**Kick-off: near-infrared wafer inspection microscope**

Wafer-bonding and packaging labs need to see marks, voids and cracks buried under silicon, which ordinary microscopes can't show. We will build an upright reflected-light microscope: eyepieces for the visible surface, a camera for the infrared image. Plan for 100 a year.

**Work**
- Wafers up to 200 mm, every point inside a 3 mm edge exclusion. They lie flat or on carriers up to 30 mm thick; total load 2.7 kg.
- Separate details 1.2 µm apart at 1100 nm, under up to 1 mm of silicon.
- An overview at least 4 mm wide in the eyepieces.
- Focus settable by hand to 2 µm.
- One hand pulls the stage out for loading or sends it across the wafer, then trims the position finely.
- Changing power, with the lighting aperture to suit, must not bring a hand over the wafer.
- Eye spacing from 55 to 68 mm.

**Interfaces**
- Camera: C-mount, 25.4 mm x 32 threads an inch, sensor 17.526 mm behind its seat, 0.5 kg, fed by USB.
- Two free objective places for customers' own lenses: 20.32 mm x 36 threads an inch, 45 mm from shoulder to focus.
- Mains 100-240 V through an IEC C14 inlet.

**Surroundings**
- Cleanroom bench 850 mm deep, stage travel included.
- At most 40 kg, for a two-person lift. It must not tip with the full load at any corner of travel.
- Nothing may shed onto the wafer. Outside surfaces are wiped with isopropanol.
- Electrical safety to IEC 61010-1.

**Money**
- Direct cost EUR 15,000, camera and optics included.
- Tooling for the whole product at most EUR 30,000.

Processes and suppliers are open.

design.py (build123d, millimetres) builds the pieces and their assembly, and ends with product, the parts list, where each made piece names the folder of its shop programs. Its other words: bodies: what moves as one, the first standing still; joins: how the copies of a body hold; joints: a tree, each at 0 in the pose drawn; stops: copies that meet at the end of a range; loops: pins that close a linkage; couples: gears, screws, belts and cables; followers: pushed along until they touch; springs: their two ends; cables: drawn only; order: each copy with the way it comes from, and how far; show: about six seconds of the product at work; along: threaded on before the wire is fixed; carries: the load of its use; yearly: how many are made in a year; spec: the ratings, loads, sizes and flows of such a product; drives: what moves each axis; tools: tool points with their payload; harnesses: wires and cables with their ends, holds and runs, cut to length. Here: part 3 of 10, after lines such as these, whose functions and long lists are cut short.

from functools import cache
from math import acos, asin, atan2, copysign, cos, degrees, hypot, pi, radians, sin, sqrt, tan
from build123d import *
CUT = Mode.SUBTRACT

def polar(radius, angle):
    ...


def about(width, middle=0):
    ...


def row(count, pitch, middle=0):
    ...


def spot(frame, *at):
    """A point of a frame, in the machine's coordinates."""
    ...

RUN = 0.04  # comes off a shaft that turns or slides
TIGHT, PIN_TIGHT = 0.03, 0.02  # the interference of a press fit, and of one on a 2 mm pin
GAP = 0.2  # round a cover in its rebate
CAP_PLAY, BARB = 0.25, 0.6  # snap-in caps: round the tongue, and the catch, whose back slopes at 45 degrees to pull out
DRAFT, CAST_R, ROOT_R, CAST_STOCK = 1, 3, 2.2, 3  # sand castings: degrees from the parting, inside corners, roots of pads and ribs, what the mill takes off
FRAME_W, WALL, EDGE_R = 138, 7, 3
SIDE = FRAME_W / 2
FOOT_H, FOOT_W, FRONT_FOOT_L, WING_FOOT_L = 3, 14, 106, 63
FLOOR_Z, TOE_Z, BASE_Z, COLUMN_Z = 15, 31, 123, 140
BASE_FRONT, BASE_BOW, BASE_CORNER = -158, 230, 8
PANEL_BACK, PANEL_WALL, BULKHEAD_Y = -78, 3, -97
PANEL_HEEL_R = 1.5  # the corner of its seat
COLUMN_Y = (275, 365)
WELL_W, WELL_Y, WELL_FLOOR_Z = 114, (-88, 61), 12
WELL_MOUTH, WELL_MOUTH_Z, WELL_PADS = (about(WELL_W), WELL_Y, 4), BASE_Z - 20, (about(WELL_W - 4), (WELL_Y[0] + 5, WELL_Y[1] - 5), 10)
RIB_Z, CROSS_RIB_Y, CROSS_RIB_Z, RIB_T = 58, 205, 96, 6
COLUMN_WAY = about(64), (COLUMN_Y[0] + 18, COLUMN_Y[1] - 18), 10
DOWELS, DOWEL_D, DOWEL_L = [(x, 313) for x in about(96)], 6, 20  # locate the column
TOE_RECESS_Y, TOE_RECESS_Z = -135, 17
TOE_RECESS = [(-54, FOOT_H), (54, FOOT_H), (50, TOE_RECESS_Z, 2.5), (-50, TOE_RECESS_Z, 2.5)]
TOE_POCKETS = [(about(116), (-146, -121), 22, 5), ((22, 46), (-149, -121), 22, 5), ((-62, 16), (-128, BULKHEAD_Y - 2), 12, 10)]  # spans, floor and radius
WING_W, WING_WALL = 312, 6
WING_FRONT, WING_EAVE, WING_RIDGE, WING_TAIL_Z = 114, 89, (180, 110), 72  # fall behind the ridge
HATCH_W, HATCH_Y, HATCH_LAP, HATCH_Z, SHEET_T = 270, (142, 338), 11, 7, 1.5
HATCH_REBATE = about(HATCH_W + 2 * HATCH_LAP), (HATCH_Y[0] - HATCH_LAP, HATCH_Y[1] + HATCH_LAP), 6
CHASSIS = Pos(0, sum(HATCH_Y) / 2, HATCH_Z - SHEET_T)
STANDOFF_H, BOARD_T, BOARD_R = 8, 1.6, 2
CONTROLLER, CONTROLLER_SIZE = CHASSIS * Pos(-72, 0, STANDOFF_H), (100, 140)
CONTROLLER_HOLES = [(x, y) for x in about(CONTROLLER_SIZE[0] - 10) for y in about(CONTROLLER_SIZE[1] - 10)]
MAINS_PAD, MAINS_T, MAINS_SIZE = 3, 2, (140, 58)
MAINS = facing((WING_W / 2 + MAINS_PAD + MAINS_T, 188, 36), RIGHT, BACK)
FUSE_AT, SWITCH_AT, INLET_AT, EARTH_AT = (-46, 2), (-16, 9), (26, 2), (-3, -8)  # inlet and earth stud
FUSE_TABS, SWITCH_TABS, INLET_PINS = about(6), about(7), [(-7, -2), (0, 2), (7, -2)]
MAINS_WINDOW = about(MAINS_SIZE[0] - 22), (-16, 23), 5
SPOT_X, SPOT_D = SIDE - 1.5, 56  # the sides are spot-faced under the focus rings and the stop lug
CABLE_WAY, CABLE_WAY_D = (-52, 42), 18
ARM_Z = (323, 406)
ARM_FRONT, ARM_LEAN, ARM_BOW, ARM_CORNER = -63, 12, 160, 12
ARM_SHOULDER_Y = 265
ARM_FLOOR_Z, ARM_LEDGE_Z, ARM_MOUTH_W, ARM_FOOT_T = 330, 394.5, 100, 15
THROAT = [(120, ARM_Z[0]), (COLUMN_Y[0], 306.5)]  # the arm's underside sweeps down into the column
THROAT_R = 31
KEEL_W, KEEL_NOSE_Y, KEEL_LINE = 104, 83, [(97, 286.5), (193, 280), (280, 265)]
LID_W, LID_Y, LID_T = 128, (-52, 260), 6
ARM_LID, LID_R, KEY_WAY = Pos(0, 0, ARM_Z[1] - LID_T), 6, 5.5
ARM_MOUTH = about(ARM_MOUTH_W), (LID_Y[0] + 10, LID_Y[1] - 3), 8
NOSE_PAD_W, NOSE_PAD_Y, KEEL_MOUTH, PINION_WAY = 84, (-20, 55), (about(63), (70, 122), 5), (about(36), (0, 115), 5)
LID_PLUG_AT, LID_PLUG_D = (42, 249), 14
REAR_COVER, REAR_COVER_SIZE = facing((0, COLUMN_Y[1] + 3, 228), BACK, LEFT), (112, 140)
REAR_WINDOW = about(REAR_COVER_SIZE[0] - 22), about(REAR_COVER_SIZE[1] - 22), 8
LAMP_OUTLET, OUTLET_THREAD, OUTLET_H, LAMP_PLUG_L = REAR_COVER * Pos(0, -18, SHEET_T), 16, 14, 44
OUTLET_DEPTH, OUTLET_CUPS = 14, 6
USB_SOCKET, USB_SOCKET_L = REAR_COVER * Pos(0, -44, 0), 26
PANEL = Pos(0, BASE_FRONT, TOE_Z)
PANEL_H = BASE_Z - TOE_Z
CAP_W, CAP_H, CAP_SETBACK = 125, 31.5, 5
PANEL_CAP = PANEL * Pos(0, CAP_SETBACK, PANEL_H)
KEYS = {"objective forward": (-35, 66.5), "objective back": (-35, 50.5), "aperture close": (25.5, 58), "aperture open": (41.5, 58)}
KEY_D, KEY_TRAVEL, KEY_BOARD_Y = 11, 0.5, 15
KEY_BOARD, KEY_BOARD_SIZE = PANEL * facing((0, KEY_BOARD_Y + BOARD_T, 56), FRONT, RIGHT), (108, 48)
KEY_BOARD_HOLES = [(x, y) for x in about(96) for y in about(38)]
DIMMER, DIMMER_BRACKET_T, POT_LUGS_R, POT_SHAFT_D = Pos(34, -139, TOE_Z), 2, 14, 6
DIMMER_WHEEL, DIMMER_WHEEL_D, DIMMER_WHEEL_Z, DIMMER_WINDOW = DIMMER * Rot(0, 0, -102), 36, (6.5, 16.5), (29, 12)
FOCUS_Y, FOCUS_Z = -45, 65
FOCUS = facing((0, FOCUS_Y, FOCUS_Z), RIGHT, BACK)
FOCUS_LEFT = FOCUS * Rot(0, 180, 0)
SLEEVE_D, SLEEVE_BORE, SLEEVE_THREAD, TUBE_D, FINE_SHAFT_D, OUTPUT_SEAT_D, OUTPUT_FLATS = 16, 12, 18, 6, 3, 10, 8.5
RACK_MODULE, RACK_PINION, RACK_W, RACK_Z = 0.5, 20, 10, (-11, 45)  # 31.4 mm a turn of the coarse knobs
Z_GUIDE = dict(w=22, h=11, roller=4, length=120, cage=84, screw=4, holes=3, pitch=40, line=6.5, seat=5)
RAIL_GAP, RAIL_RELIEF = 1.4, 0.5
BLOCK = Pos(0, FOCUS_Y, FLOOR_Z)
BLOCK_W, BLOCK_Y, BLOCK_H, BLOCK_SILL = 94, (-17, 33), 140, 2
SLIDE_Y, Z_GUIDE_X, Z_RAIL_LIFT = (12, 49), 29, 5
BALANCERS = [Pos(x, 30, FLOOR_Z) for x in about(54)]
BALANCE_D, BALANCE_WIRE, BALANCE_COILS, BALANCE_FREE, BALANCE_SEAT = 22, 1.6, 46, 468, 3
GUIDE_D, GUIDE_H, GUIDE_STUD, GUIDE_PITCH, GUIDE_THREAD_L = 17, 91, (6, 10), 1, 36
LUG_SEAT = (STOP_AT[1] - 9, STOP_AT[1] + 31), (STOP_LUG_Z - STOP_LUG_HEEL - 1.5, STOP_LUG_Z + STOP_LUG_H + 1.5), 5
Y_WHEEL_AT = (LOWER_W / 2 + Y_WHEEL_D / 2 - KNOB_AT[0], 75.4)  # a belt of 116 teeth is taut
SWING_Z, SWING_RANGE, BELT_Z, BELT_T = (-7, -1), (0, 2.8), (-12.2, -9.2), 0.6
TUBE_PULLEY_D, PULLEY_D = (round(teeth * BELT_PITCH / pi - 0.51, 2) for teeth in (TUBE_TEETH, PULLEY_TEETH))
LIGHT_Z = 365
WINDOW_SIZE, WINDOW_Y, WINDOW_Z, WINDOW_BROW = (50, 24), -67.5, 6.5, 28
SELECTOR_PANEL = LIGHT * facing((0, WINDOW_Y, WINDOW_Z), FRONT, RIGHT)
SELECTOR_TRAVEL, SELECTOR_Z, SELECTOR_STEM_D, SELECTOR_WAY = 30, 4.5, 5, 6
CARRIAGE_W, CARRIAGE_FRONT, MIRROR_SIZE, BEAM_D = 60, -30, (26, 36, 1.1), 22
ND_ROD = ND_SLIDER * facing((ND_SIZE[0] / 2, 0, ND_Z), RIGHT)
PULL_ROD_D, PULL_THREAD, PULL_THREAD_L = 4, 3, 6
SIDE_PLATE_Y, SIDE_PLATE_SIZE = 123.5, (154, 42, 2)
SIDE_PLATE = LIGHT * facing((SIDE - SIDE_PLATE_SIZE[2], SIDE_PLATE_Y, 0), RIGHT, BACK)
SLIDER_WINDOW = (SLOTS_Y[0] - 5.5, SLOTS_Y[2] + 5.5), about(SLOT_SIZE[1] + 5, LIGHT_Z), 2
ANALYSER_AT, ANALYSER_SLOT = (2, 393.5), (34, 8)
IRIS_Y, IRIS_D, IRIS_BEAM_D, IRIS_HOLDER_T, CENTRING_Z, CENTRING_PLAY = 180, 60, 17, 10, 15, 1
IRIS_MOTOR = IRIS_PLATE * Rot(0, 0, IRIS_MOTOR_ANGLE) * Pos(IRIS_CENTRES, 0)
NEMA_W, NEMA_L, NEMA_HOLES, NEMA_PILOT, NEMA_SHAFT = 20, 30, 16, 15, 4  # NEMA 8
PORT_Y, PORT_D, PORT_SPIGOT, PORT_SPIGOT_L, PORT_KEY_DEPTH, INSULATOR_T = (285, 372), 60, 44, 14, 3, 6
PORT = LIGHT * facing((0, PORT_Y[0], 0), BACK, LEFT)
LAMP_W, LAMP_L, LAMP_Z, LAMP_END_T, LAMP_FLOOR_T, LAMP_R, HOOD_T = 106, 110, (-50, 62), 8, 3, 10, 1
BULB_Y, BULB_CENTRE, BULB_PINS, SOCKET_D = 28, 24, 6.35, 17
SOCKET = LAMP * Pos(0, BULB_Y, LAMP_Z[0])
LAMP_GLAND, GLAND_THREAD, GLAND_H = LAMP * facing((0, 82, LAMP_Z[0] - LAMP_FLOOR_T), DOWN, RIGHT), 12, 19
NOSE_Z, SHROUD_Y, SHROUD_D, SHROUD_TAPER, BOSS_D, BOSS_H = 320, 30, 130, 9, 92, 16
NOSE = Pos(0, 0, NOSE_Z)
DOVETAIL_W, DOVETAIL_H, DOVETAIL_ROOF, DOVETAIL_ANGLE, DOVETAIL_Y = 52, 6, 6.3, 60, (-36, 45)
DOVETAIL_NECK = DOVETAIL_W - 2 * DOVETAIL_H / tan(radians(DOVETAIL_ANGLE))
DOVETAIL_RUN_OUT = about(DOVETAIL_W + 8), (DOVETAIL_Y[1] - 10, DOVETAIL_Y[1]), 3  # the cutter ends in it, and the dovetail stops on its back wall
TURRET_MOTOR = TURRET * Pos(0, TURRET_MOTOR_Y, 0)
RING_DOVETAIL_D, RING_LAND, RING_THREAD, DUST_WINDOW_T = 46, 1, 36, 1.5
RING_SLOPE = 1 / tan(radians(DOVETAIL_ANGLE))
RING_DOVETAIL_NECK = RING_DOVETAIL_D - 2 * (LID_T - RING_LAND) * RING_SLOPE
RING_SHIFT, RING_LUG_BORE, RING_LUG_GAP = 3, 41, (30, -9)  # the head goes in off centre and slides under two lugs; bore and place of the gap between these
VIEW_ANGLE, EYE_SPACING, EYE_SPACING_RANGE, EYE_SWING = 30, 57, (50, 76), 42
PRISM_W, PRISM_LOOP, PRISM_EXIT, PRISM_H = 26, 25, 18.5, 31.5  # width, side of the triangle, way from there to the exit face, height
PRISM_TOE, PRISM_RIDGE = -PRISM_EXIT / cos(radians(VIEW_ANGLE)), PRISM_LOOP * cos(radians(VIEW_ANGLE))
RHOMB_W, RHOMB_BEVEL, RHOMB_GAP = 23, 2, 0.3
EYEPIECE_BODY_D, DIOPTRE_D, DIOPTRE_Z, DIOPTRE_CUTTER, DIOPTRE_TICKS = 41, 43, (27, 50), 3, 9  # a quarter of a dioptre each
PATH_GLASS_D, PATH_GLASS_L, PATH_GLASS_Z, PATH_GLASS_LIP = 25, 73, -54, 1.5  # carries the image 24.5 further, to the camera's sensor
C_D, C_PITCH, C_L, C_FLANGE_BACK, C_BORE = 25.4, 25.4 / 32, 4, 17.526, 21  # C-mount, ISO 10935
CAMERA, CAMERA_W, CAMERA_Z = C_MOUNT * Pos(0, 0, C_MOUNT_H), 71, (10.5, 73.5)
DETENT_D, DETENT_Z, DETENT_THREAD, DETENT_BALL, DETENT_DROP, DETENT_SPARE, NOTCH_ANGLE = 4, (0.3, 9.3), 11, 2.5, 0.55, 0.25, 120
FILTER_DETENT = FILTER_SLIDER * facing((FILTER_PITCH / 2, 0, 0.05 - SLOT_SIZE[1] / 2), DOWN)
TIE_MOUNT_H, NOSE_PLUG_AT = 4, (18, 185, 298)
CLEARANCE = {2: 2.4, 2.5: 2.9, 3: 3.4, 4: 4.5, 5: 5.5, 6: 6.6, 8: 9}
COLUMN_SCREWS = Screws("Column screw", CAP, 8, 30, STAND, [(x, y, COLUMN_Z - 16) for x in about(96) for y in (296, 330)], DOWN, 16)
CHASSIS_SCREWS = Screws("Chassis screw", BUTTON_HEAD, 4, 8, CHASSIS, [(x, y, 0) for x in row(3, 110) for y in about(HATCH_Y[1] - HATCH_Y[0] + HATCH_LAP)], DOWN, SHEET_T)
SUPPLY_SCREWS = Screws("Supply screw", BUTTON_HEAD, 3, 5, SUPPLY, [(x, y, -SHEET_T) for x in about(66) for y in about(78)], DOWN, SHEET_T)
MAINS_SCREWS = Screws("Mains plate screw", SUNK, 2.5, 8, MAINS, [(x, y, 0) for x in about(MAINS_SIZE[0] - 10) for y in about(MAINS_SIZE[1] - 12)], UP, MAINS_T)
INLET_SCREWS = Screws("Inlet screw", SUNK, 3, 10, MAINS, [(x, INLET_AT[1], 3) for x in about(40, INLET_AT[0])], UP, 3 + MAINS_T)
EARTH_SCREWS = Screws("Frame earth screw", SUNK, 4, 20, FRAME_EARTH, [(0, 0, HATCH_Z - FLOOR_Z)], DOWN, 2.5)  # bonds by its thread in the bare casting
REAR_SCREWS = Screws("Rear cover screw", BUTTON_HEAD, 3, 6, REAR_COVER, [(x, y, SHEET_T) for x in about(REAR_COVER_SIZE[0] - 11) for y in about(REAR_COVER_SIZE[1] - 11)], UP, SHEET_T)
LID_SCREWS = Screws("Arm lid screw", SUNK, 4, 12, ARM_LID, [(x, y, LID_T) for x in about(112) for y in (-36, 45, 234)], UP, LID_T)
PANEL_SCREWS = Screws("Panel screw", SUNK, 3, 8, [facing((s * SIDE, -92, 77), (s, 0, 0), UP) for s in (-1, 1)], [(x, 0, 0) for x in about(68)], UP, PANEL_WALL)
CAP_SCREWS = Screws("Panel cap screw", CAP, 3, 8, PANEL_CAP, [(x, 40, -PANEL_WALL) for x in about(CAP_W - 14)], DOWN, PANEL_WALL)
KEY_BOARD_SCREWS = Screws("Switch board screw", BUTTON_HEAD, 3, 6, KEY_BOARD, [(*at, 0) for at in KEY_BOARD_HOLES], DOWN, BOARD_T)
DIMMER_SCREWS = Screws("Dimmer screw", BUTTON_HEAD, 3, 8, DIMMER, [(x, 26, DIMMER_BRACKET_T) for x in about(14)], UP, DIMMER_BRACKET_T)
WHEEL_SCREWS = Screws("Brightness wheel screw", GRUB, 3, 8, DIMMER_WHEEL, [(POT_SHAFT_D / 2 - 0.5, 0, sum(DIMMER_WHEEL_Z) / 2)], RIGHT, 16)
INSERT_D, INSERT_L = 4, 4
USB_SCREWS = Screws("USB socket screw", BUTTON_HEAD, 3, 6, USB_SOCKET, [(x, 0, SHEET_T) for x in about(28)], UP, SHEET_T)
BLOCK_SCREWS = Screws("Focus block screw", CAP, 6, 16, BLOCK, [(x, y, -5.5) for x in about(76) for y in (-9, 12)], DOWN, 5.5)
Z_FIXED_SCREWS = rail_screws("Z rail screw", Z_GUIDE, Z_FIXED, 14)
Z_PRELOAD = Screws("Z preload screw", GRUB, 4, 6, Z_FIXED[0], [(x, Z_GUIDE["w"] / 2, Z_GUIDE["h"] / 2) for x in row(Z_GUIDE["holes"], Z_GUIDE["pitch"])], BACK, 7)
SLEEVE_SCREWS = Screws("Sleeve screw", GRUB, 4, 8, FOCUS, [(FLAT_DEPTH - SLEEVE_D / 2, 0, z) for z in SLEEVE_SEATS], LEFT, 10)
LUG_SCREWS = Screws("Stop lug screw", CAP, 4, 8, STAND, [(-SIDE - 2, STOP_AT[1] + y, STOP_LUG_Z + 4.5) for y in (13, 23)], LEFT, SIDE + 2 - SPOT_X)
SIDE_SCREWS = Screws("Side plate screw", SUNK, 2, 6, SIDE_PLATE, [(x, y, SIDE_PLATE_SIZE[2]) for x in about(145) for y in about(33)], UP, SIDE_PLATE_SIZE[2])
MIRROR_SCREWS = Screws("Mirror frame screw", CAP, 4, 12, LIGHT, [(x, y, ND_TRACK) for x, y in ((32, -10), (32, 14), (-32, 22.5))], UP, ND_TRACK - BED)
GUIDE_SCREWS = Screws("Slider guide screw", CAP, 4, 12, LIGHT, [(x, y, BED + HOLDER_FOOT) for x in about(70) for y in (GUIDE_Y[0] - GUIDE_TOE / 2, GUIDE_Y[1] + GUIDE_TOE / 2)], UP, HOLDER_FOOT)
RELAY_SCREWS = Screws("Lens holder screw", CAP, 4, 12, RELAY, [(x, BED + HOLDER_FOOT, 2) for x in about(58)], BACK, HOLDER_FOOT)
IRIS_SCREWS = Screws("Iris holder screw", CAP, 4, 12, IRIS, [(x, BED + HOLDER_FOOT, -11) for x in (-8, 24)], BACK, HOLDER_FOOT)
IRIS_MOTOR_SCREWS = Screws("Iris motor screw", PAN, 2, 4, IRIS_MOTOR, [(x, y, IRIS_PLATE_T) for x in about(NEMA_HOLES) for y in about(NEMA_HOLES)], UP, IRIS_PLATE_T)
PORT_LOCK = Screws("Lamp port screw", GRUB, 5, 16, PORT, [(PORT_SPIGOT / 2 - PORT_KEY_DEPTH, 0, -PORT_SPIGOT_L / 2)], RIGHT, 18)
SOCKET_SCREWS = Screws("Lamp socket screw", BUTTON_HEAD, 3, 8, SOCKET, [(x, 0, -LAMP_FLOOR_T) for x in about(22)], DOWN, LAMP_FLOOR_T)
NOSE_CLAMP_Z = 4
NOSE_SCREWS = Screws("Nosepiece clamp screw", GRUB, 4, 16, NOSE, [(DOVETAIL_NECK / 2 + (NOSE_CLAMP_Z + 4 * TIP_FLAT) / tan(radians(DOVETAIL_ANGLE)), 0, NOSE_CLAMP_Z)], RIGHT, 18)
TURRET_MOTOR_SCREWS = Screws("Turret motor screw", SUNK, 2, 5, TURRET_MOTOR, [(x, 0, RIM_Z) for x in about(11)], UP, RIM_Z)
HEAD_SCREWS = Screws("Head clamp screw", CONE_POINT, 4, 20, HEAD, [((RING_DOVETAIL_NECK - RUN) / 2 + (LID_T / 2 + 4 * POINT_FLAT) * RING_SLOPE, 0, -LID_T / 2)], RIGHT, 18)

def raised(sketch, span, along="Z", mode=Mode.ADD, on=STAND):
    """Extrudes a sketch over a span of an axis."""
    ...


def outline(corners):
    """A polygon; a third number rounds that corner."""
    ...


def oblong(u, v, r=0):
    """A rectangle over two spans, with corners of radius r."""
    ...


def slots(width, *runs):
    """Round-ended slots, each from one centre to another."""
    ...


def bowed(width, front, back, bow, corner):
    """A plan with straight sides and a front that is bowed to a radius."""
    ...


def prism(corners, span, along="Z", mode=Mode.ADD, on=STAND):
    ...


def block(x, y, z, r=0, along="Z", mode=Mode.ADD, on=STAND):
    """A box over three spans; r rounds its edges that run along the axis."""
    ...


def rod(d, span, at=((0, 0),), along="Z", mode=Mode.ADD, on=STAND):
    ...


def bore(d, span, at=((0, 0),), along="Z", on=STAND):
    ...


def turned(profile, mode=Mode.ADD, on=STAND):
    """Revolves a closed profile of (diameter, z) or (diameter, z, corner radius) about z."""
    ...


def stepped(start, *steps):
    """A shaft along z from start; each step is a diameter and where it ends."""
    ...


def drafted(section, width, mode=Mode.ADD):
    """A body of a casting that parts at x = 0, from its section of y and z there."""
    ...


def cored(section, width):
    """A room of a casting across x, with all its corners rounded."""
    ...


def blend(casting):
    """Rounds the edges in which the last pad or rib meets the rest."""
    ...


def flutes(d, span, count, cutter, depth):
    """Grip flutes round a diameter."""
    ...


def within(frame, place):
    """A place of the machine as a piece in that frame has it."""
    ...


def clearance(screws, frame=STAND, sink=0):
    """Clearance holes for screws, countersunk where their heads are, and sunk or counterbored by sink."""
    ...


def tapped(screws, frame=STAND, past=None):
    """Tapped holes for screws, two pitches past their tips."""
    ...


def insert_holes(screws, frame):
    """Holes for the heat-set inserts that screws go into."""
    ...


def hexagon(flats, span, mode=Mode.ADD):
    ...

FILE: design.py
def make_mains_switch():
    with BuildPart() as part:
        block(about(15), about(21), (0, 10), 2.5)  # splash cap
        fillet(part.edges().group_by(Axis.Z)[-1], 1.5)
        block(about(18), about(24), (0, 2), 1)
        block(about(12.8), about(19), (-12, 0))
        prism([(-10.1, -MAINS_T), (-9.5, -8), (9.5, -8), (10.1, -MAINS_T)], about(6), "X")  # snap wings
        for y in SWITCH_TABS:
            block(about(4.8), about(0.8, y), (-19, -12))
    return part.part


def make_fuse_holder():
    with BuildPart() as part:
        turned([(0, -30), (10, -30), (10, -10), (12, -10), (12, 0), (19, 0), (19, 11, 1.5), (0, 11)])
        flutes(19, (3, 11), 16, 1.5, 0.4)
        for y in FUSE_TABS:
            block(about(4.8), about(0.8, y), (-37, -30))
    return part.part


@cache
def make_nut(d, flats, height):
    with BuildPart() as part:
        hexagon(flats, (0, height))
        bore(d, (0, height))
    return part.part


@cache
def make_lock_nut():
    with BuildPart() as part:
        hexagon(5.5, (0, 2.4))
        rod(5.2, (0, 4))
        bore(3, (0, 4))
    return part.part


def make_mains_inlet():
    """IEC 60320 C14."""
    with BuildPart() as part:
        prism([(-25, -4, 3), (-15, -11, 3), (15, -11, 3), (25, -4, 3), (25, 4, 3), (15, 11, 3), (-15, 11, 3), (-25, 4, 3)], (0, 3))
        block(about(27), about(19.5), (-17, 0), 2)
        prism([(-12, -8), (12, -8), (12, 3), (7, 8), (-7, 8), (-12, 3)], (-14, 3), mode=CUT)
        for x, y in INLET_PINS:
            block(about(2, x), about(4, y), (-14, -1))
            block(about(0.8, x), about(4.8, y), (-25, -17))
        clearance(INLET_SCREWS, MAINS * Pos(*INLET_AT))
    return part.part


def make_lamp_outlet():
    """Panel socket M12 power, IEC 61076-2-111, with solder cups."""
    with BuildPart() as part:
        stepped(-9, (OUTLET_THREAD, 0), (15, OUTLET_H))
        hexagon(19, (0, 3))
        bore(12, (OUTLET_H - 8, OUTLET_H))
        rod(2.6, (-OUTLET_DEPTH, -9), [(x, 0) for x in about(OUTLET_CUPS)])
    return part.part


def make_lamp_plug():
    with BuildPart() as part:
        turned([(0, -7), (12, -7), (12, 0), (18, 0, 0.8), (18, 11, 0.8), (16, 11), (16, 30, 2), (9, LAMP_PLUG_L), (0, LAMP_PLUG_L)])
        flutes(18, (0, 11), 18, 2, 0.4)
    return part.part


def make_usb_socket():
    """Type B, moulded onto its lead."""
    with BuildPart() as part:
        raised(slots(9, [(x, 0) for x in about(28)]), (-7, 0))
        block(about(17), about(15), (-USB_SOCKET_L, 0), 2)
        prism([(-4.25, -3.9), (4.25, -3.9), (4.25, 2.4), (2.8, 3.9), (-2.8, 3.9), (-4.25, 2.4)], (-9, 0), mode=CUT)
        block(about(5.6), about(3.2), (-9, -0.5))
        tapped(USB_SCREWS, USB_SOCKET)
    return part.part


def make_lamp_gland():
    with BuildPart() as part:
        turned([(0, -7), (GLAND_THREAD, -7), (GLAND_THREAD, 6), (14, 6), (14, GLAND_H, 3), (0, GLAND_H)])
        hexagon(14, (0, 3))
        hexagon(14, (6, 14))
        bore(7, (-7, GLAND_H))
    return part.part


@cache
def make_tie_mount():
    with BuildPart() as part:
        block(about(13), about(13), (0, 1.2), 1.5)
        block(about(8), about(5), (0, TIE_MOUNT_H))
        block(about(4), about(5), (1.2, TIE_MOUNT_H - 1.2), mode=CUT)
    return part.part


@cache
def make_insert():
    with BuildPart() as part:
        rod(INSERT_D, (-INSERT_L, 0))
        bore(3, (-INSERT_L, 0))
    return part.part


@cache
def make_key_switch():
    with BuildPart() as part:
        block(about(12), about(12), (0, 4), 0.5)
        bore(6, (1.5, 4))
    return part.part


@cache
def make_key_cap():
    with BuildPart() as part:
        turned([(0, 1.5 + KEY_TRAVEL), (6 - RUN, 1.5 + KEY_TRAVEL), (6 - RUN, 6), (KEY_D, 6), (KEY_D, KEY_BOARD_Y - 0.3, 1), (0, KEY_BOARD_Y - 0.3)])
    return part.part


def shaft_seat(d, span):
    """The bearing of a unit's shaft, with the groove for its collar."""
    bore(d, span)
    bore(d + 2.2, (span[0], span[0] + 1 + RUN))


def make_potentiometer():
    with BuildPart() as part:
        stepped(-8, (16, 0), (7, 5.5))
        block((-POT_LUGS_R, 0), about(12), (-3, -1.5))
        shaft_seat(POT_SHAFT_D, (-5, 5.5))
    return part.part


def make_flatted_shaft(d, span, flat_from):
    """The shaft of a motor or potentiometer, with a flat 0.5 deep on +x."""
    with BuildPart() as part:
        stepped(span[0], (d + 2, span[0] + 1), (d - RUN, flat_from), (d, span[1]))
        block((d / 2 - 0.5, d), about(d), (flat_from, span[1]), mode=CUT)
    return part.part


def make_turret_motor():
    with BuildPart() as part:
        stepped(-33, (15.4, -14), (16, 0), (5, 1.5))
        shaft_seat(3, (-6, 1.5))
        tapped(TURRET_MOTOR_SCREWS, TURRET_MOTOR)
    return part.part


def make_iris_motor():
    with BuildPart() as part:
        block(about(NEMA_W), about(NEMA_W), (-NEMA_L, 0), 1.5)
        rod(NEMA_PILOT, (0, 1.5))
        shaft_seat(NEMA_SHAFT, (-8, 1.5))
        tapped(IRIS_MOTOR_SCREWS, IRIS_MOTOR)
    return part.part


@cache
def make_detent_body():
    """Ball spring plunger; its track lies at z = 0."""
    with BuildPart() as part:
        rod(DETENT_D, DETENT_Z)
        bore(DETENT_BALL + RUN, (DETENT_Z[0], DETENT_BALL + DETENT_SPARE))
        block(about(DETENT_D), about(0.6), about(2, DETENT_Z[1]), mode=CUT)
    return part.part

@cache
def make_ball(d):
    with BuildPart() as part:
        Sphere(d / 2)
    return part.part


def make_spring_plunger():
    with BuildPart() as part:
        turned([(0, 0), (2.4, 0, 1.1), (2.4, 1.5), (5, 1.5), (5, 14), (0, 14)])
        hexagon(2.5, (11.5, 14), CUT)
    return part.part


def make_belt():
    """Its back; the teeth lie in the grooves of the pulleys"""
    centres = hypot(*Y_WHEEL_AT)
    wrap = degrees(acos((TUBE_PULLEY_D - PULLEY_D) / 2 / centres))
    with BuildPart() as part:
        for grow, mode in ((BELT_T, Mode.ADD), (0, CUT)):
            small, large = TUBE_PULLEY_D / 2 + grow, PULLEY_D / 2 + grow
            (ax, ay), (bx, by) = polar(small, wrap), polar(large, wrap)
            with BuildSketch():
                with BuildLine():
                    ThreePointArc((ax, ay), (-small, 0), (ax, -ay))
                    Line((ax, -ay), (centres + bx, -by))
                    ThreePointArc((centres + bx, -by), (centres + large, 0), (centres + bx, by))
                    Line((centres + bx, by), (ax, ay))
                make_face()
            extrude(amount=BELT_Z[1] - BELT_Z[0], mode=mode)
    return part.part


@cache
def make_half_mirror():
    with BuildPart() as part:
        block(about(MIRROR_SIZE[0]), about(MIRROR_SIZE[1]), (0, MIRROR_SIZE[2]))
    return part.part


def make_lamp_socket():
    """G6.35, ceramic, on its pedestal."""
    top = -LAMP_Z[0] - BULB_CENTRE
    with BuildPart() as part:
        block(about(30), about(16), (0, top - 10), 4)
        rod(SOCKET_D, (0, top))
        bore(1, (top - 8, top), [(x, 0) for x in about(BULB_PINS)])
        tapped(SOCKET_SCREWS, SOCKET)
    return part.part


def make_bulb():
    with BuildPart() as part:
        turned([(0, 10), (11.5, 10, 3), (11.5, 33, 4), (3, 33), (2, 37), (0, 37)])
        block(about(10), about(3.5), (0, 12))
        rod(1, (-7, 0), [(x, 0) for x in about(BULB_PINS)])
    return part.part


def make_reflector():
    """A concave mirror on a stem, centred on the filament."""
    radius = 25
    centre = LAMP_L - LAMP_END_T - BULB_Y
    with BuildPart() as part:
        stepped(-6, (4, 0), (8, centre - radius - 3), (36, centre - radius + 7))
        with Locations((0, 0, centre)):
            Sphere(radius, mode=CUT)
    return part.part


def make_erecting_prism():
    """The beam enters the sole, goes to the silvered slope, to the roof at the back, and glances off the sole: erect, and turned by 60 degrees."""
    slope, half = tan(radians(VIEW_ANGLE)), PRISM_W / 2
    brow = (PRISM_LOOP + PRISM_TOE / slope) / (1 / slope - slope)
    plan = [(half, PRISM_TOE), (half, PRISM_RIDGE - half), (0, PRISM_RIDGE), (-half, PRISM_RIDGE - half), (-half, PRISM_TOE)]
    with BuildPart() as part:
        prism([(PRISM_TOE, 0), (PRISM_RIDGE, 0), (PRISM_RIDGE, PRISM_H), ((PRISM_H - PRISM_LOOP) / slope, PRISM_H), (brow, PRISM_LOOP + brow * slope)], about(PRISM_W), "X")
        prism(plan, (0, PRISM_H), mode=Mode.INTERSECT)
    return part.part


def rhomb_plan(length):
    """The bevelled corners let a prism into the round bores of its housing."""
    with BuildSketch() as sketch:
        add(oblong((-RHOMB_W / 2, length + RHOMB_W / 2), about(RHOMB_W)))
        chamfer(sketch.vertices(), RHOMB_BEVEL)
    return sketch.sketch


@cache
def make_rhomb_prism(splitter):
    """Carries the beam from the hinge out to an eyepiece; the first one has the beam splitter cemented to it."""
    half = RHOMB_W / 2
    with BuildPart() as part:
        prism([(-half, 0), (EYE_SWING - half, 0), (EYE_SWING + half, RHOMB_W), (-half if splitter else half, RHOMB_W)], about(RHOMB_W), "Y")
        raised(rhomb_plan(EYE_SWING), (0, RHOMB_W), mode=Mode.INTERSECT)
    return part.part


def make_compensator():
    """Gives the left eye as much glass as the right one has."""
    with BuildPart() as part:
        raised(rhomb_plan(0), (0, RHOMB_W))
    return part.part


def make_path_glass():
    with BuildPart() as part:
        rod(PATH_GLASS_D, (0, PATH_GLASS_L))
        chamfer(part.edges().filter_by(GeomType.CIRCLE), 0.3)
    return part.part


@cache
def make_eye_guard():
    top = DIOPTRE_Z[1]
    with BuildPart() as part:
        turned([(37, top - 8), (47, top - 8), (47.5, top + 1, 1), (38, top + 1), (37, top + 0.5)])  # stretched over the ring
    return part.part


def make_camera():
    low, high = CAMERA_Z
    with BuildPart() as part:
        block(about(CAMERA_W), about(CAMERA_W), CAMERA_Z, 2)
        turned([(0, 0), (29, 0), (29, 6), (31, 7), (31, low - 1.5), (56, low - 1.5), (56, low), (0, low)])
        raised(slots(3.4, *[((x, -CAMERA_W), (x, CAMERA_W)) for x in row(9, 6.4)]), (high - 6.5, high), mode=CUT)  # cooling fins
        bore(3, CAMERA_Z, [(x, y) for x in about(CAMERA_W - 7) for y in about(CAMERA_W)])
        bore(4, CAMERA_Z, [(x, y) for x in about(CAMERA_W) for y in row(8, 7.5)])
        for y in about(CAMERA_W):
            block(about(CAMERA_W - 7), about(1, y), about(0.6, low + 5), mode=CUT)  # seam of the front plate
        bore(C_D, (0, 6))
        bore(20, (0, C_FLANGE_BACK))
        block(about(40, -6), about(18, 16), (high - 6.5, high), 2, mode=CUT)  # the sockets stand among the fins
        rod(11, (high - 6.5, high), [(-3, 16)])
        bore(8, (high - 6, high), [(-3, 16)])  # trigger
        block(about(10, -17), about(13, 16), (high - 6.5, high - 1))
        block(about(8.5, -17), about(11, 16), (high - 10, high), mode=CUT)  # USB 3.0
    return part.part


# ---------------------------------------------------------------- stand


def wing_section(inset, floor):
    front, back = WING_FRONT + inset, COLUMN_Y[1] - inset
    return [(front, floor), (back, floor), (back, WING_TAIL_Z - inset, 9), (WING_RIDGE[0], WING_RIDGE[1] - inset, 20), (front, WING_EAVE - inset, 8)]


@cache
def base_outside():
    """The base as it leaves the sand, with stock on its sole, its toe and the seats of the column and the mains plate."""
    front, back = COLUMN_Y
    sole, top = FOOT_H - CAST_STOCK - 3, COLUMN_Z + CAST_STOCK + 1
    with BuildPart() as wings:
        drafted(outline([(min(y, back), *rest) for y, *rest in wing_section(-2, sole)]), WING_W)  # draft
        fillet([e for e in wings.faces().filter_by(Axis.X).edges() if e.center().Z > FOOT_H + 1], EDGE_R)
        prism(wing_section(-7, sole - 8), about(FRAME_W), "X")
        blend(wings)
        drafted(oblong((0, back), (sole, top)), WING_W + 1, Mode.INTERSECT)
    with BuildPart() as toe:
        drafted(outline([(BASE_FRONT - 5, sole), (PANEL_BACK + 5, sole), (PANEL_BACK + 5, BASE_Z), (BULKHEAD_Y - CAST_STOCK - 1, BASE_Z),
                         (BULKHEAD_Y - CAST_STOCK - 1, TOE_Z + CAST_STOCK + 1, CAST_R), (BASE_FRONT - 5, TOE_Z + CAST_STOCK + 1)]), FRAME_W)
        raised(bowed(FRAME_W, BASE_FRONT, PANEL_BACK, BASE_BOW, BASE_CORNER), (sole, BASE_Z), mode=Mode.INTERSECT)
    with BuildPart() as part:
        drafted(outline([(PANEL_BACK - 5, sole), (back, sole), (back, top), (front, top), (front, BASE_Z, 14), (PANEL_BACK - 5, BASE_Z)]), FRAME_W)
        fillet([e for e in part.faces().filter_by(Axis.X).edges() if FOOT_H + 1 < e.center().Z < top - 2 and e.center().Y > PANEL_BACK], EDGE_R)
        add([wings.part, toe.part])
        extrude(MAINS * Pos(0, 0, -MAINS_T - MAINS_PAD - 1) * oblong(about(MAINS_SIZE[0] + 1), about(MAINS_SIZE[1] + 1), 3.5), MAINS_PAD + CAST_STOCK + 1, taper=3 * DRAFT)
        blend(part)
    return part.part


@cache
def base_rooms():
    """The focus well and the supply room as their cores leave them"""
    (front, back), inside = COLUMN_Y, FRAME_W - 2 * WALL
    ceiling, pad = COLUMN_Z - COLUMN_SCREWS.grip - 2, FLOOR_Z + CAST_STOCK
    with BuildPart() as well:
        add(cored([(y, z) for y, z in zip((*WELL_Y, *WELL_Y[::-1]), (WELL_FLOOR_Z, WELL_FLOOR_Z, BASE_Z - WALL - 1, BASE_Z - WALL - 1))], inside))
        block(about(WELL_W - 2 * CAST_STOCK), (WELL_Y[0] + CAST_STOCK, WELL_Y[1] - CAST_STOCK), (BASE_Z - 20, BASE_Z + 1), 6)
        block(about(BLOCK_W + 6), (FOCUS_Y + BLOCK_Y[0] - 3, FOCUS_Y + BLOCK_Y[1] + 3), (0, pad), 5, mode=CUT)
        blend(well)
        bore(BALANCE_D + 6, (0, pad), [spot(place)[:2] for place in BALANCERS])
        blend(well)
    with BuildPart() as room:
        add(cored(wing_section(WING_WALL, FLOOR_Z)[:1] + [(back - WALL - 1.5, FLOOR_Z), (back - WALL - 1.5, WING_TAIL_Z - WING_WALL, 6)] + wing_section(WING_WALL, FLOOR_Z)[3:], WING_W - 2 * WING_WALL))
        for x in about(FRAME_W - WALL):  # the frame's sides run on through the wings as ribs
            block(about(WALL, x), (WING_FRONT, back), (RIB_Z, BASE_Z), CAST_R, "Y", CUT)
            blend(room)
        add(cored([(WELL_Y[1] + WALL, FLOOR_Z), (back - WALL, FLOOR_Z), (back - WALL, ceiling), (front + 12, ceiling), (front, BASE_Z - WALL - 1), (WELL_Y[1] + WALL, BASE_Z - WALL - 1)], inside))
        block(about(inside + 2), about(RIB_T, CROSS_RIB_Y), (CROSS_RIB_Z, BASE_Z), 2.5, "X", CUT)
        blend(room)
        block(about(HATCH_W), HATCH_Y, (-4, FLOOR_Z + 1), 10)
        raised(oblong(*COLUMN_WAY), (BASE_Z - WALL, COLUMN_Z + CAST_STOCK + 2))
    return well.part, room.part


def make_base():
    with BuildPart() as panel_seat:
        block(about(WING_W), (BASE_FRONT - 5, PANEL_BACK), (TOE_Z, COLUMN_Z), PANEL_HEEL_R, "X")
        block(about(FRAME_W - 2 * PANEL_WALL), (BULKHEAD_Y, PANEL_BACK), (TOE_Z, BASE_Z - PANEL_WALL - GAP), mode=CUT)
    with BuildPart() as part:
        add(base_outside())
        add(list(base_rooms()), mode=CUT)
        # Machined: sole, seats of the column, the mains plate and the panel, finger recess under the toe
        block((-WING_W, WING_W / 2 + MAINS_PAD), (BASE_FRONT - 1, COLUMN_Y[1] + 1), (FOOT_H, COLUMN_Z), mode=Mode.INTERSECT)
        add(panel_seat.part, mode=CUT)
        prism(TOE_RECESS, (BASE_FRONT, TOE_RECESS_Y), "Y", CUT)
        # Toe pockets, mouth and pads of the well, rebate of the bottom cover, window of the mains plate
        for x, y, floor, r in TOE_POCKETS:
            block(x, y, (floor, TOE_Z), r, mode=CUT)
        raised(oblong(*WELL_MOUTH), (WELL_MOUTH_Z, BASE_Z), mode=CUT)
        raised(oblong(*WELL_PADS), (FLOOR_Z, BASE_Z), mode=CUT)
        raised(oblong(*HATCH_REBATE), (FOOT_H, HATCH_Z), mode=CUT)
        raised(oblong(*MAINS_WINDOW), (-16, 0), mode=CUT, on=MAINS)
        # Ways for the panel's cable and for the keys of the sleeve screws and preload screws
        bore(CABLE_WAY_D, (BULKHEAD_Y, WELL_Y[1] + 2 * WALL), [CABLE_WAY], "Y")
        bore(8, (BULKHEAD_Y, WELL_Y[0]), [(place.position.X, FOCUS_Z) for place in SLEEVE_SCREWS.places], "Y")
        bore(5, (-SIDE, 0), [spot(place)[1:] for place in Z_PRELOAD.places if place.position.Z < BASE_Z], "X")
        bore(SLEEVE_THREAD + 2, about(FRAME_W), on=FOCUS)
        bore(GUIDE_STUD[0], (FOOT_H, FLOOR_Z), [spot(place)[:2] for place in BALANCERS])
        bore(DOWEL_D - TIGHT, (COLUMN_Z - DOWEL_L / 2, COLUMN_Z), DOWELS)
        clearance(COLUMN_SCREWS, sink=4)
        clearance(BLOCK_SCREWS, sink=7)
        for side in (FOCUS, FOCUS_LEFT):
            bore(SPOT_D, (SPOT_X, SIDE), on=side)
        raised(oblong(*LUG_SEAT), (-SIDE, -SPOT_X), "X", CUT)
        clearance(EARTH_SCREWS)
        tapped(EARTH_SCREWS)
        for screws in (CHASSIS_SCREWS, MAINS_SCREWS, LUG_SCREWS):
            tapped(screws, past=6)
        tapped(PANEL_SCREWS)
        tapped(DIMMER_SCREWS)
    return part.part


def arm_plan(z):
    """The arm's plan at a height; its front leans forward."""
    front = ARM_FRONT - (z - ARM_Z[0]) * tan(radians(ARM_LEAN))
    return Plane.XY.offset(z) * bowed(FRAME_W, front, front + 520, ARM_BOW, ARM_CORNER)


def dovetail_section(play=0):
    neck, top = DOVETAIL_NECK / 2 + play, DOVETAIL_W / 2 + play
    return [(-neck, 0), (neck, 0), (top, DOVETAIL_H), (-top, DOVETAIL_H)]


@cache
def arm_outside():
    """Column and overhanging arm as they leave the sand, with stock on the foot and on the seats of the nosepiece and the rear cover."""
    (front, back), (low, high) = COLUMN_Y, ARM_Z
    sole, heel = COLUMN_Z - CAST_STOCK - 1, high - (back - ARM_SHOULDER_Y)  # the shoulder falls at 45 degrees
    with BuildSketch() as side:
        with BuildLine():
            Polyline(THROAT[1], (front, sole), (back, sole), (back, heel), (ARM_SHOULDER_Y, high), (-100, high), (-100, low), THROAT[0])
            TangentArc(*THROAT, tangent=(1, 0))
        make_face()
        for corner, radius in ((THROAT[1], THROAT_R), ((back, heel), 20), ((ARM_SHOULDER_Y, high), 10)):
            fillet(side.vertices().sort_by_distance((*corner, 0))[0], radius)
    with BuildSketch() as keel_side:
        with BuildLine():
            ThreePointArc(*KEEL_LINE)
            Polyline(KEEL_LINE[2], (KEEL_LINE[2][0], low + 4), (KEEL_NOSE_Y, low + 4), KEEL_LINE[0])
        make_face()
    with BuildPart() as keel:
        drafted(keel_side.sketch, KEEL_W)
        fillet([e for e in keel.faces().filter_by(Axis.X).edges() if e.center().Z < low and e.center().Y < front], EDGE_R)
    with BuildPart() as cover_seat:
        drafted(oblong((back - 4, REAR_COVER.position.Y + CAST_STOCK + 1), about(REAR_COVER_SIZE[1] + 3, REAR_COVER.position.Z)), REAR_COVER_SIZE[0] + 1)
        fillet([e for e in cover_seat.faces().filter_by(Axis.X).edges() if e.length < 20], 4)
    with BuildPart() as part:
        drafted(side.sketch, FRAME_W + 2)  # draft
        extrude(arm_plan(sole - 1), 300, dir=(0, *polar(1, 90 + ARM_LEAN)), mode=Mode.INTERSECT)
        fillet([e for e in part.edges() if abs(e.center().X) > SIDE - 1 and abs(e.center().Y - back) < 1.5], EDGE_R)  # runs on round the top
        fillet([e for e in part.edges() if abs(e.center().X) > SIDE - 1 and abs(e.center().Y - front) < 1.5], EDGE_R / 2)  # and round the underside
        add(keel.part)
        blend(part)
        drafted(oblong(NOSE_PAD_Y, (NOSE_Z - CAST_STOCK - 1, low + 3)), NOSE_PAD_W)
        blend(part)
        add(cover_seat.part)
        blend(part)
    return part.part


@cache
def arm_rooms():
    """What the cores leave hollow: column, arm and keel, which leads the nosepiece's cable to the column; and the lamp port's seat"""
    (front, back), (low, high) = COLUMN_Y, ARM_Z
    foot, floor, heel = COLUMN_Z + ARM_FOOT_T, ARM_FLOOR_Z - 1, high - (back - ARM_SHOULDER_Y)
    mouth = oblong(*((a + CAST_STOCK, b - CAST_STOCK) for a, b in ARM_MOUTH[:2]), 6)
    with BuildPart() as room:
        add(cored([(-100, floor), (front + WALL, floor, 25), (front + WALL, foot), (back - WALL, foot), (back - WALL, heel - 4, 10), (ARM_SHOULDER_Y, ARM_LEDGE_Z), (-100, ARM_LEDGE_Z)], FRAME_W - 2 * WALL))
        raised(bowed(FRAME_W + 20, WALL, 520, ARM_BOW - WALL, CAST_R), (-300, 150), mode=Mode.INTERSECT, on=Pos(0, ARM_FRONT, low) * Rot(ARM_LEAN, 0, 0))
        blend(room)
        block(about(FRAME_W), (-100, WINDOW_Y + 4), ARM_Z, mode=CUT)  # the floor of the selector window
        bore(PORT_D + 12, (-PORT_SPIGOT_L - 4, 70), on=PORT)
        blend(room)
        raised(mouth, (low, ARM_FLOOR_Z + CAST_STOCK), mode=CUT)  # the bed of the illuminator
        blend(room)
        for z in (190, 262):  # ribs across the column's front wall
            block(about(FRAME_W), (front, front + WALL + 10), about(RIB_T, z), 2.5, "X", CUT)
            blend(room)
        add(cored([(110, 292), (193, 287), (front + 15, 271), (front + 15, floor + 2), (front - 14, floor + 2), (front - 14, low, CAST_R), (110, low)], KEEL_W - 12))
        raised(oblong(*((a + CAST_STOCK, b - CAST_STOCK) for a, b in KEEL_MOUTH[:2]), 5), (278, low))
        raised(mouth, (ARM_LEDGE_Z - 1, high + 1))
        raised(oblong(*COLUMN_WAY), (COLUMN_Z - CAST_STOCK - 2, foot + 1))
        raised(oblong(*REAR_WINDOW), (-WALL - 5, CAST_STOCK + 2), on=REAR_COVER)
        turned([(0, -20), (PORT_SPIGOT - 7, -20), (PORT_SPIGOT - 7, -CAST_STOCK, CAST_R), (0, -CAST_STOCK)], on=PORT)
    with BuildPart() as seat:
        turned([(0, CAST_STOCK), (PORT_D - 5, CAST_STOCK, CAST_R), (PORT_D - 5, 55), (0, 55)], on=PORT)
    return room.part, seat.part


def make_arm():
    low, high = ARM_Z
    with BuildPart() as part:
        add(arm_outside())
        add(list(arm_rooms()), mode=CUT)
        # Foot, and seats of the rear cover and the nosepiece
        block(about(WING_W), (-100, REAR_COVER.position.Y), (COLUMN_Z, high + 1), mode=Mode.INTERSECT)
        block(about(FRAME_W), (-100, NOSE_PAD_Y[1] + 5), (NOSE_Z - 10, NOSE_Z), mode=CUT)
        bore(DOWEL_D + RUN / 2, (COLUMN_Z, COLUMN_Z + ARM_FOOT_T), DOWELS)
        # Top: mouth, bed of the illuminator, rebate for the lid
        raised(oblong(*ARM_MOUTH), (ARM_FLOOR_Z, high), mode=CUT)
        block(about(LID_W), LID_Y, (high - LID_T, high), LID_R, mode=CUT)
        raised(slots(KEY_WAY, ((0, high - LID_T / 2), (0, high + 3))), (LID_W / 2 - 1, SIDE), "X", CUT)
        # Underside: dovetail, ways for the turret's motor and pinion, holes for the light and the filter detent
        raised(oblong(*KEEL_MOUTH), (260, low), mode=CUT)
        prism(dovetail_section(RUN), (-100, DOVETAIL_Y[1]), "Y", CUT, NOSE)
        block(about(DOVETAIL_W + 2 * RUN), (-100, DOVETAIL_Y[1]), (DOVETAIL_H, DOVETAIL_ROOF), mode=CUT, on=NOSE)
        for pocket in (PINION_WAY, DOVETAIL_RUN_OUT):
            raised(oblong(*pocket), (0, DOVETAIL_ROOF), mode=CUT, on=NOSE)
        bore(BEAM_D + 4, (low, ARM_FLOOR_Z))
        bore(CLEARANCE[DETENT_D], (NOSE_Z, ARM_FLOOR_Z), [spot(FILTER_DETENT)[:2]])
        bore(KEY_WAY, (NOSE_PAD_W / 2 - 0.5, SIDE), [(0, NOSE_Z + NOSE_CLAMP_Z)], "X")
        # Front: selector window
        block(about(WINDOW_SIZE[0]), about(WINDOW_SIZE[1]), (0, 20), 2, mode=CUT, on=SELECTOR_PANEL)
        extrude(SELECTOR_PANEL * oblong(about(WINDOW_SIZE[0]), about(WINDOW_SIZE[1]), 2), 14, dir=(0, *polar(1, 180 - WINDOW_BROW)), mode=CUT)
        raised(slots(SELECTOR_WAY, [(x, LIGHT_Z + SELECTOR_Z) for x in about(SELECTOR_TRAVEL)]), (WINDOW_Y, WINDOW_Y + 8), "Y", CUT)
        # Sides: analyser slot, recess of the side plate, slider window, key holes for centring the iris
        block(about(FRAME_W), about(ANALYSER_SLOT[0], ANALYSER_AT[0]), about(ANALYSER_SLOT[1], ANALYSER_AT[1]), 2, "X", CUT)
        block(about(SIDE_PLATE_SIZE[0] + 4 * GAP), about(SIDE_PLATE_SIZE[1] + 4 * GAP), (0, 3), 2, mode=CUT, on=SIDE_PLATE)
        raised(oblong(*SLIDER_WINDOW), (SIDE - WALL - 1, SIDE), "X", CUT)
        bore(6, (SIDE - WALL - 1, SIDE), [(IRIS_Y, z) for z in about(2 * CENTRING_Z, LIGHT_Z)], "X")
        bore(PULL_ROD_D + 0.5, (0, SIDE), on=ND_ROD)
        # Back: seat of the lamp port
        bore(PORT_D + 1, (0, 80), on=PORT)
        bore(PORT_SPIGOT, (-PORT_SPIGOT_L - 5, 0), on=PORT)
        bore(KEY_WAY, (SIDE - WALL - 1, SIDE + 1), [(0, -PORT_SPIGOT_L / 2)], "X", PORT)
        tapped(PORT_LOCK)
        for screws in (COLUMN_SCREWS, REAR_SCREWS, LID_SCREWS, SIDE_SCREWS, MIRROR_SCREWS, GUIDE_SCREWS, RELAY_SCREWS, IRIS_SCREWS):
            tapped(screws, past=6)
        tapped(NOSE_SCREWS, past=3)
    return part.part


def make_arm_lid():
    """Closes the arm and carries the head."""
    with BuildPart() as part:
        block(about(LID_W - 2 * GAP), (LID_Y[0] + GAP, LID_Y[1] - GAP), (0, LID_T), LID_R)
        # The ring dovetail's seat: the clamp screw draws the head down under two lugs
        turned([(0, 0), (RING_DOVETAIL_NECK + 2 * LID_T * RING_SLOPE, 0), (RING_DOVETAIL_NECK, LID_T), (0, LID_T)], CUT)
        bore(RING_LUG_BORE, (0, LID_T))
        bore(RING_DOVETAIL_D + 2 * GAP, (0, LID_T), [(RING_SHIFT, 0)])
        bore(RING_LUG_GAP[0], (0, LID_T), [(RING_LUG_GAP[1], 0)])
        bore(LID_PLUG_D, (0, LID_T), [LID_PLUG_AT])
        bore(4.2, (40, LID_W / 2), [(0, LID_T / 2)], "X")
        tapped(HEAD_SCREWS, ARM_LID)
        clearance(LID_SCREWS, ARM_LID)
    return part.part


def make_lid_plug():
    stem, end = LID_PLUG_D - 2 * CAP_PLAY, -LID_T - 3
    with BuildPart() as part:
        turned([(0, end), (stem, end), (LID_PLUG_D + 2 * BARB, -LID_T - BARB), (stem, CAP_PLAY - LID_T), (stem, 0), (20, 0), (20, 1.5, 1), (0, 1.5)])
        # Six barbed legs
        bore(stem - 2.8, (end, 0))
        for angle in (0, 60, 120):
            block(about(20), about(2), (end, 0), mode=CUT, on=Rot(0, 0, angle))
    return part.part


@cache
def make_foot(length):
    with BuildPart() as part:
        block(about(length), about(FOOT_W), (0, FOOT_H), 2)
    return part.part


def make_bottom_cover():
    """Carries the supply and the controller"""
    with BuildPart() as part:
        block(about(HATCH_W + 2 * HATCH_LAP - 1), about(HATCH_Y[1] - HATCH_Y[0] + 2 * HATCH_LAP - 1), (0, SHEET_T), 6)
        raised(slots(3, *[((x - 8, y), (x + 8, y)) for x in (-13, 116) for y in row(14, 10)]), (0, SHEET_T), mode=CUT)
        bore(4.2, (-STANDOFF_H, 0), CONTROLLER_HOLES, on=within(CHASSIS, CONTROLLER))
        clearance(CHASSIS_SCREWS, CHASSIS)
        clearance(SUPPLY_SCREWS, CHASSIS)
    return part.part


def make_rear_cover():
    """Carries the lamp's outlet and the USB socket, and vents the supply through the column"""
    with BuildPart() as part:
        block(about(REAR_COVER_SIZE[0]), about(REAR_COVER_SIZE[1]), (0, SHEET_T), 5)
        raised(slots(3, *[((-32, y), (32, y)) for y in row(6, 8, 30)]), (0, SHEET_T), mode=CUT)
        bore(OUTLET_THREAD + 0.2, (-SHEET_T, 0), on=within(REAR_COVER, LAMP_OUTLET))
        block(about(13), about(12), (0, SHEET_T), 1, mode=CUT, on=within(REAR_COVER, USB_SOCKET))
        clearance(USB_SCREWS, REAR_COVER)
        clearance(REAR_SCREWS, REAR_COVER)
    return part.part


def make_mains_plate():
    through = (-MAINS_T, 0)
    with BuildPart() as part:
        block(about(MAINS_SIZE[0]), about(MAINS_SIZE[1]), through, 3)
        bore(12.2, through, [FUSE_AT])
        bore(4, through, [EARTH_AT])
        block(about(12.9, SWITCH_AT[0]), about(19.2, SWITCH_AT[1]), through, mode=CUT)
        block(about(27.5, INLET_AT[0]), about(20, INLET_AT[1]), through, 2, mode=CUT)
        clearance(MAINS_SCREWS, MAINS)
        clearance(INLET_SCREWS, MAINS)
    return part.part


def make_controller_board():
    with BuildPart() as part:
        block(about(CONTROLLER_SIZE[0]), about(CONTROLLER_SIZE[1]), (0, BOARD_T), BOARD_R)
        bore(3.2, (0, BOARD_T), CONTROLLER_HOLES)
    return part.part

# ---------------------------------------------------------------- front panel


def make_front_panel():
    depth, dimmer = PANEL_BACK - BASE_FRONT, within(PANEL, DIMMER)
    window = about(DIMMER_WINDOW[1], sum(DIMMER_WHEEL_Z) / 2)
    with BuildPart() as room:
        raised(bowed(FRAME_W - 2 * PANEL_WALL, PANEL_WALL, depth, BASE_BOW - PANEL_WALL, BASE_CORNER - PANEL_WALL), (0, PANEL_H - PANEL_WALL))
        bore(8, (BOARD_T, 20), KEY_BOARD_HOLES, on=within(PANEL, KEY_BOARD))  # bosses for the switch board
    with BuildPart() as part:
        raised(bowed(FRAME_W, 0, depth, BASE_BOW, BASE_CORNER), (0, PANEL_H))
        fillet([e for e in part.edges().group_by(Axis.Z)[-1] if e.center().Y < depth - 1], 2)
        fillet(part.edges().group_by(Axis.Z)[0].sort_by(Axis.Y)[-1], PANEL_HEEL_R + GAP)
        add(room.part, mode=CUT)
        block(about(WELL_W), (WELL_Y[0] - BASE_FRONT, depth + 10), (0, PANEL_H), 4, mode=CUT)
        bore(KEY_D + 0.6, (0, 12), list(KEYS.values()), "Y")
        block(about(DIMMER_WINDOW[0]), (-25, 0), window, 1, "Y", CUT, dimmer)
        bore(DIMMER_WHEEL_D + 1.5, window, on=dimmer)
        clearance(PANEL_SCREWS, PANEL)
        clearance(CAP_SCREWS, PANEL)
        insert_holes(KEY_BOARD_SCREWS, PANEL)
    return part.part


def make_panel_cap():
    depth = WELL_Y[0] - BASE_FRONT - CAP_SETBACK
    with BuildPart() as part:
        raised(bowed(CAP_W, 0, depth, BASE_BOW - CAP_SETBACK, 6), (0, CAP_H))
        fillet(part.edges().group_by(Axis.Z)[-1], 1.5)
        raised(bowed(CAP_W - 2 * PANEL_WALL, PANEL_WALL, depth - PANEL_WALL, BASE_BOW - CAP_SETBACK - PANEL_WALL, 3), (0, CAP_H - PANEL_WALL), mode=CUT)
        rod(10, (0, CAP_H - PANEL_WALL), [spot(within(PANEL_CAP, place))[:2] for place in CAP_SCREWS.places])
        insert_holes(CAP_SCREWS, PANEL_CAP)
    return part.part


def make_switch_board():
    with BuildPart() as part:
        block(about(KEY_BOARD_SIZE[0]), about(KEY_BOARD_SIZE[1]), (0, BOARD_T), BOARD_R)
        bore(3.2, (0, BOARD_T), KEY_BOARD_HOLES)
    return part.part


def make_dimmer_bracket():
    with BuildPart() as part:
        block(about(24), (-9, 32), (0, DIMMER_BRACKET_T), 3)
        bore(7.2, (0, DIMMER_BRACKET_T))
        clearance(DIMMER_SCREWS, DIMMER)
    return part.part


def flatted_bore(d, span, depth=0.5):
    """For a shaft with a flat on +x."""
    with BuildSketch() as sketch:
        Circle(d / 2)
        with Locations((d - depth, 0)):
            Rectangle(d, d, mode=CUT)
    raised(sketch.sketch, span, mode=CUT)


def make_brightness_wheel():
    with BuildPart() as part:
        rod(DIMMER_WHEEL_D, DIMMER_WHEEL_Z)
        chamfer(part.edges().filter_by(GeomType.CIRCLE), 0.6)
        bore(POT_SHAFT_D + RUN / 2, DIMMER_WHEEL_Z)
        tapped(WHEEL_SCREWS, DIMMER_WHEEL)
    return part.part


# ---------------------------------------------------------------- focus drive


def make_focus_block():
    """Carries the fixed rails and the sleeve"""
    back = BLOCK_Y[1]
    with BuildPart() as part:
        block(about(BLOCK_W), BLOCK_Y, (0, BLOCK_H), 1, "Y")
        block(about(2 * Z_GUIDE_X + Z_GUIDE["w"]), (back - Z_GUIDE["h"], back), (BLOCK_SILL, BLOCK_H + 10), 5, "Y", CUT)
        block(about(2 * Z_GUIDE_X), (SLIDE_Y[0] - RAIL_RELIEF, back), (BLOCK_SILL, BLOCK_H + 10), 5, "Y", CUT)
        block(about(RACK_W + 4), (3, back), (BLOCK_SILL, BLOCK_H + 10), 4, "Y", CUT)
        bore(SLEEVE_D, about(BLOCK_W), on=within(BLOCK, FOCUS))
        for screws in (BLOCK_SCREWS, Z_FIXED_SCREWS, SLEEVE_SCREWS):
            tapped(screws, BLOCK)
        tapped(Z_PRELOAD, BLOCK, past=0)
    return part.part
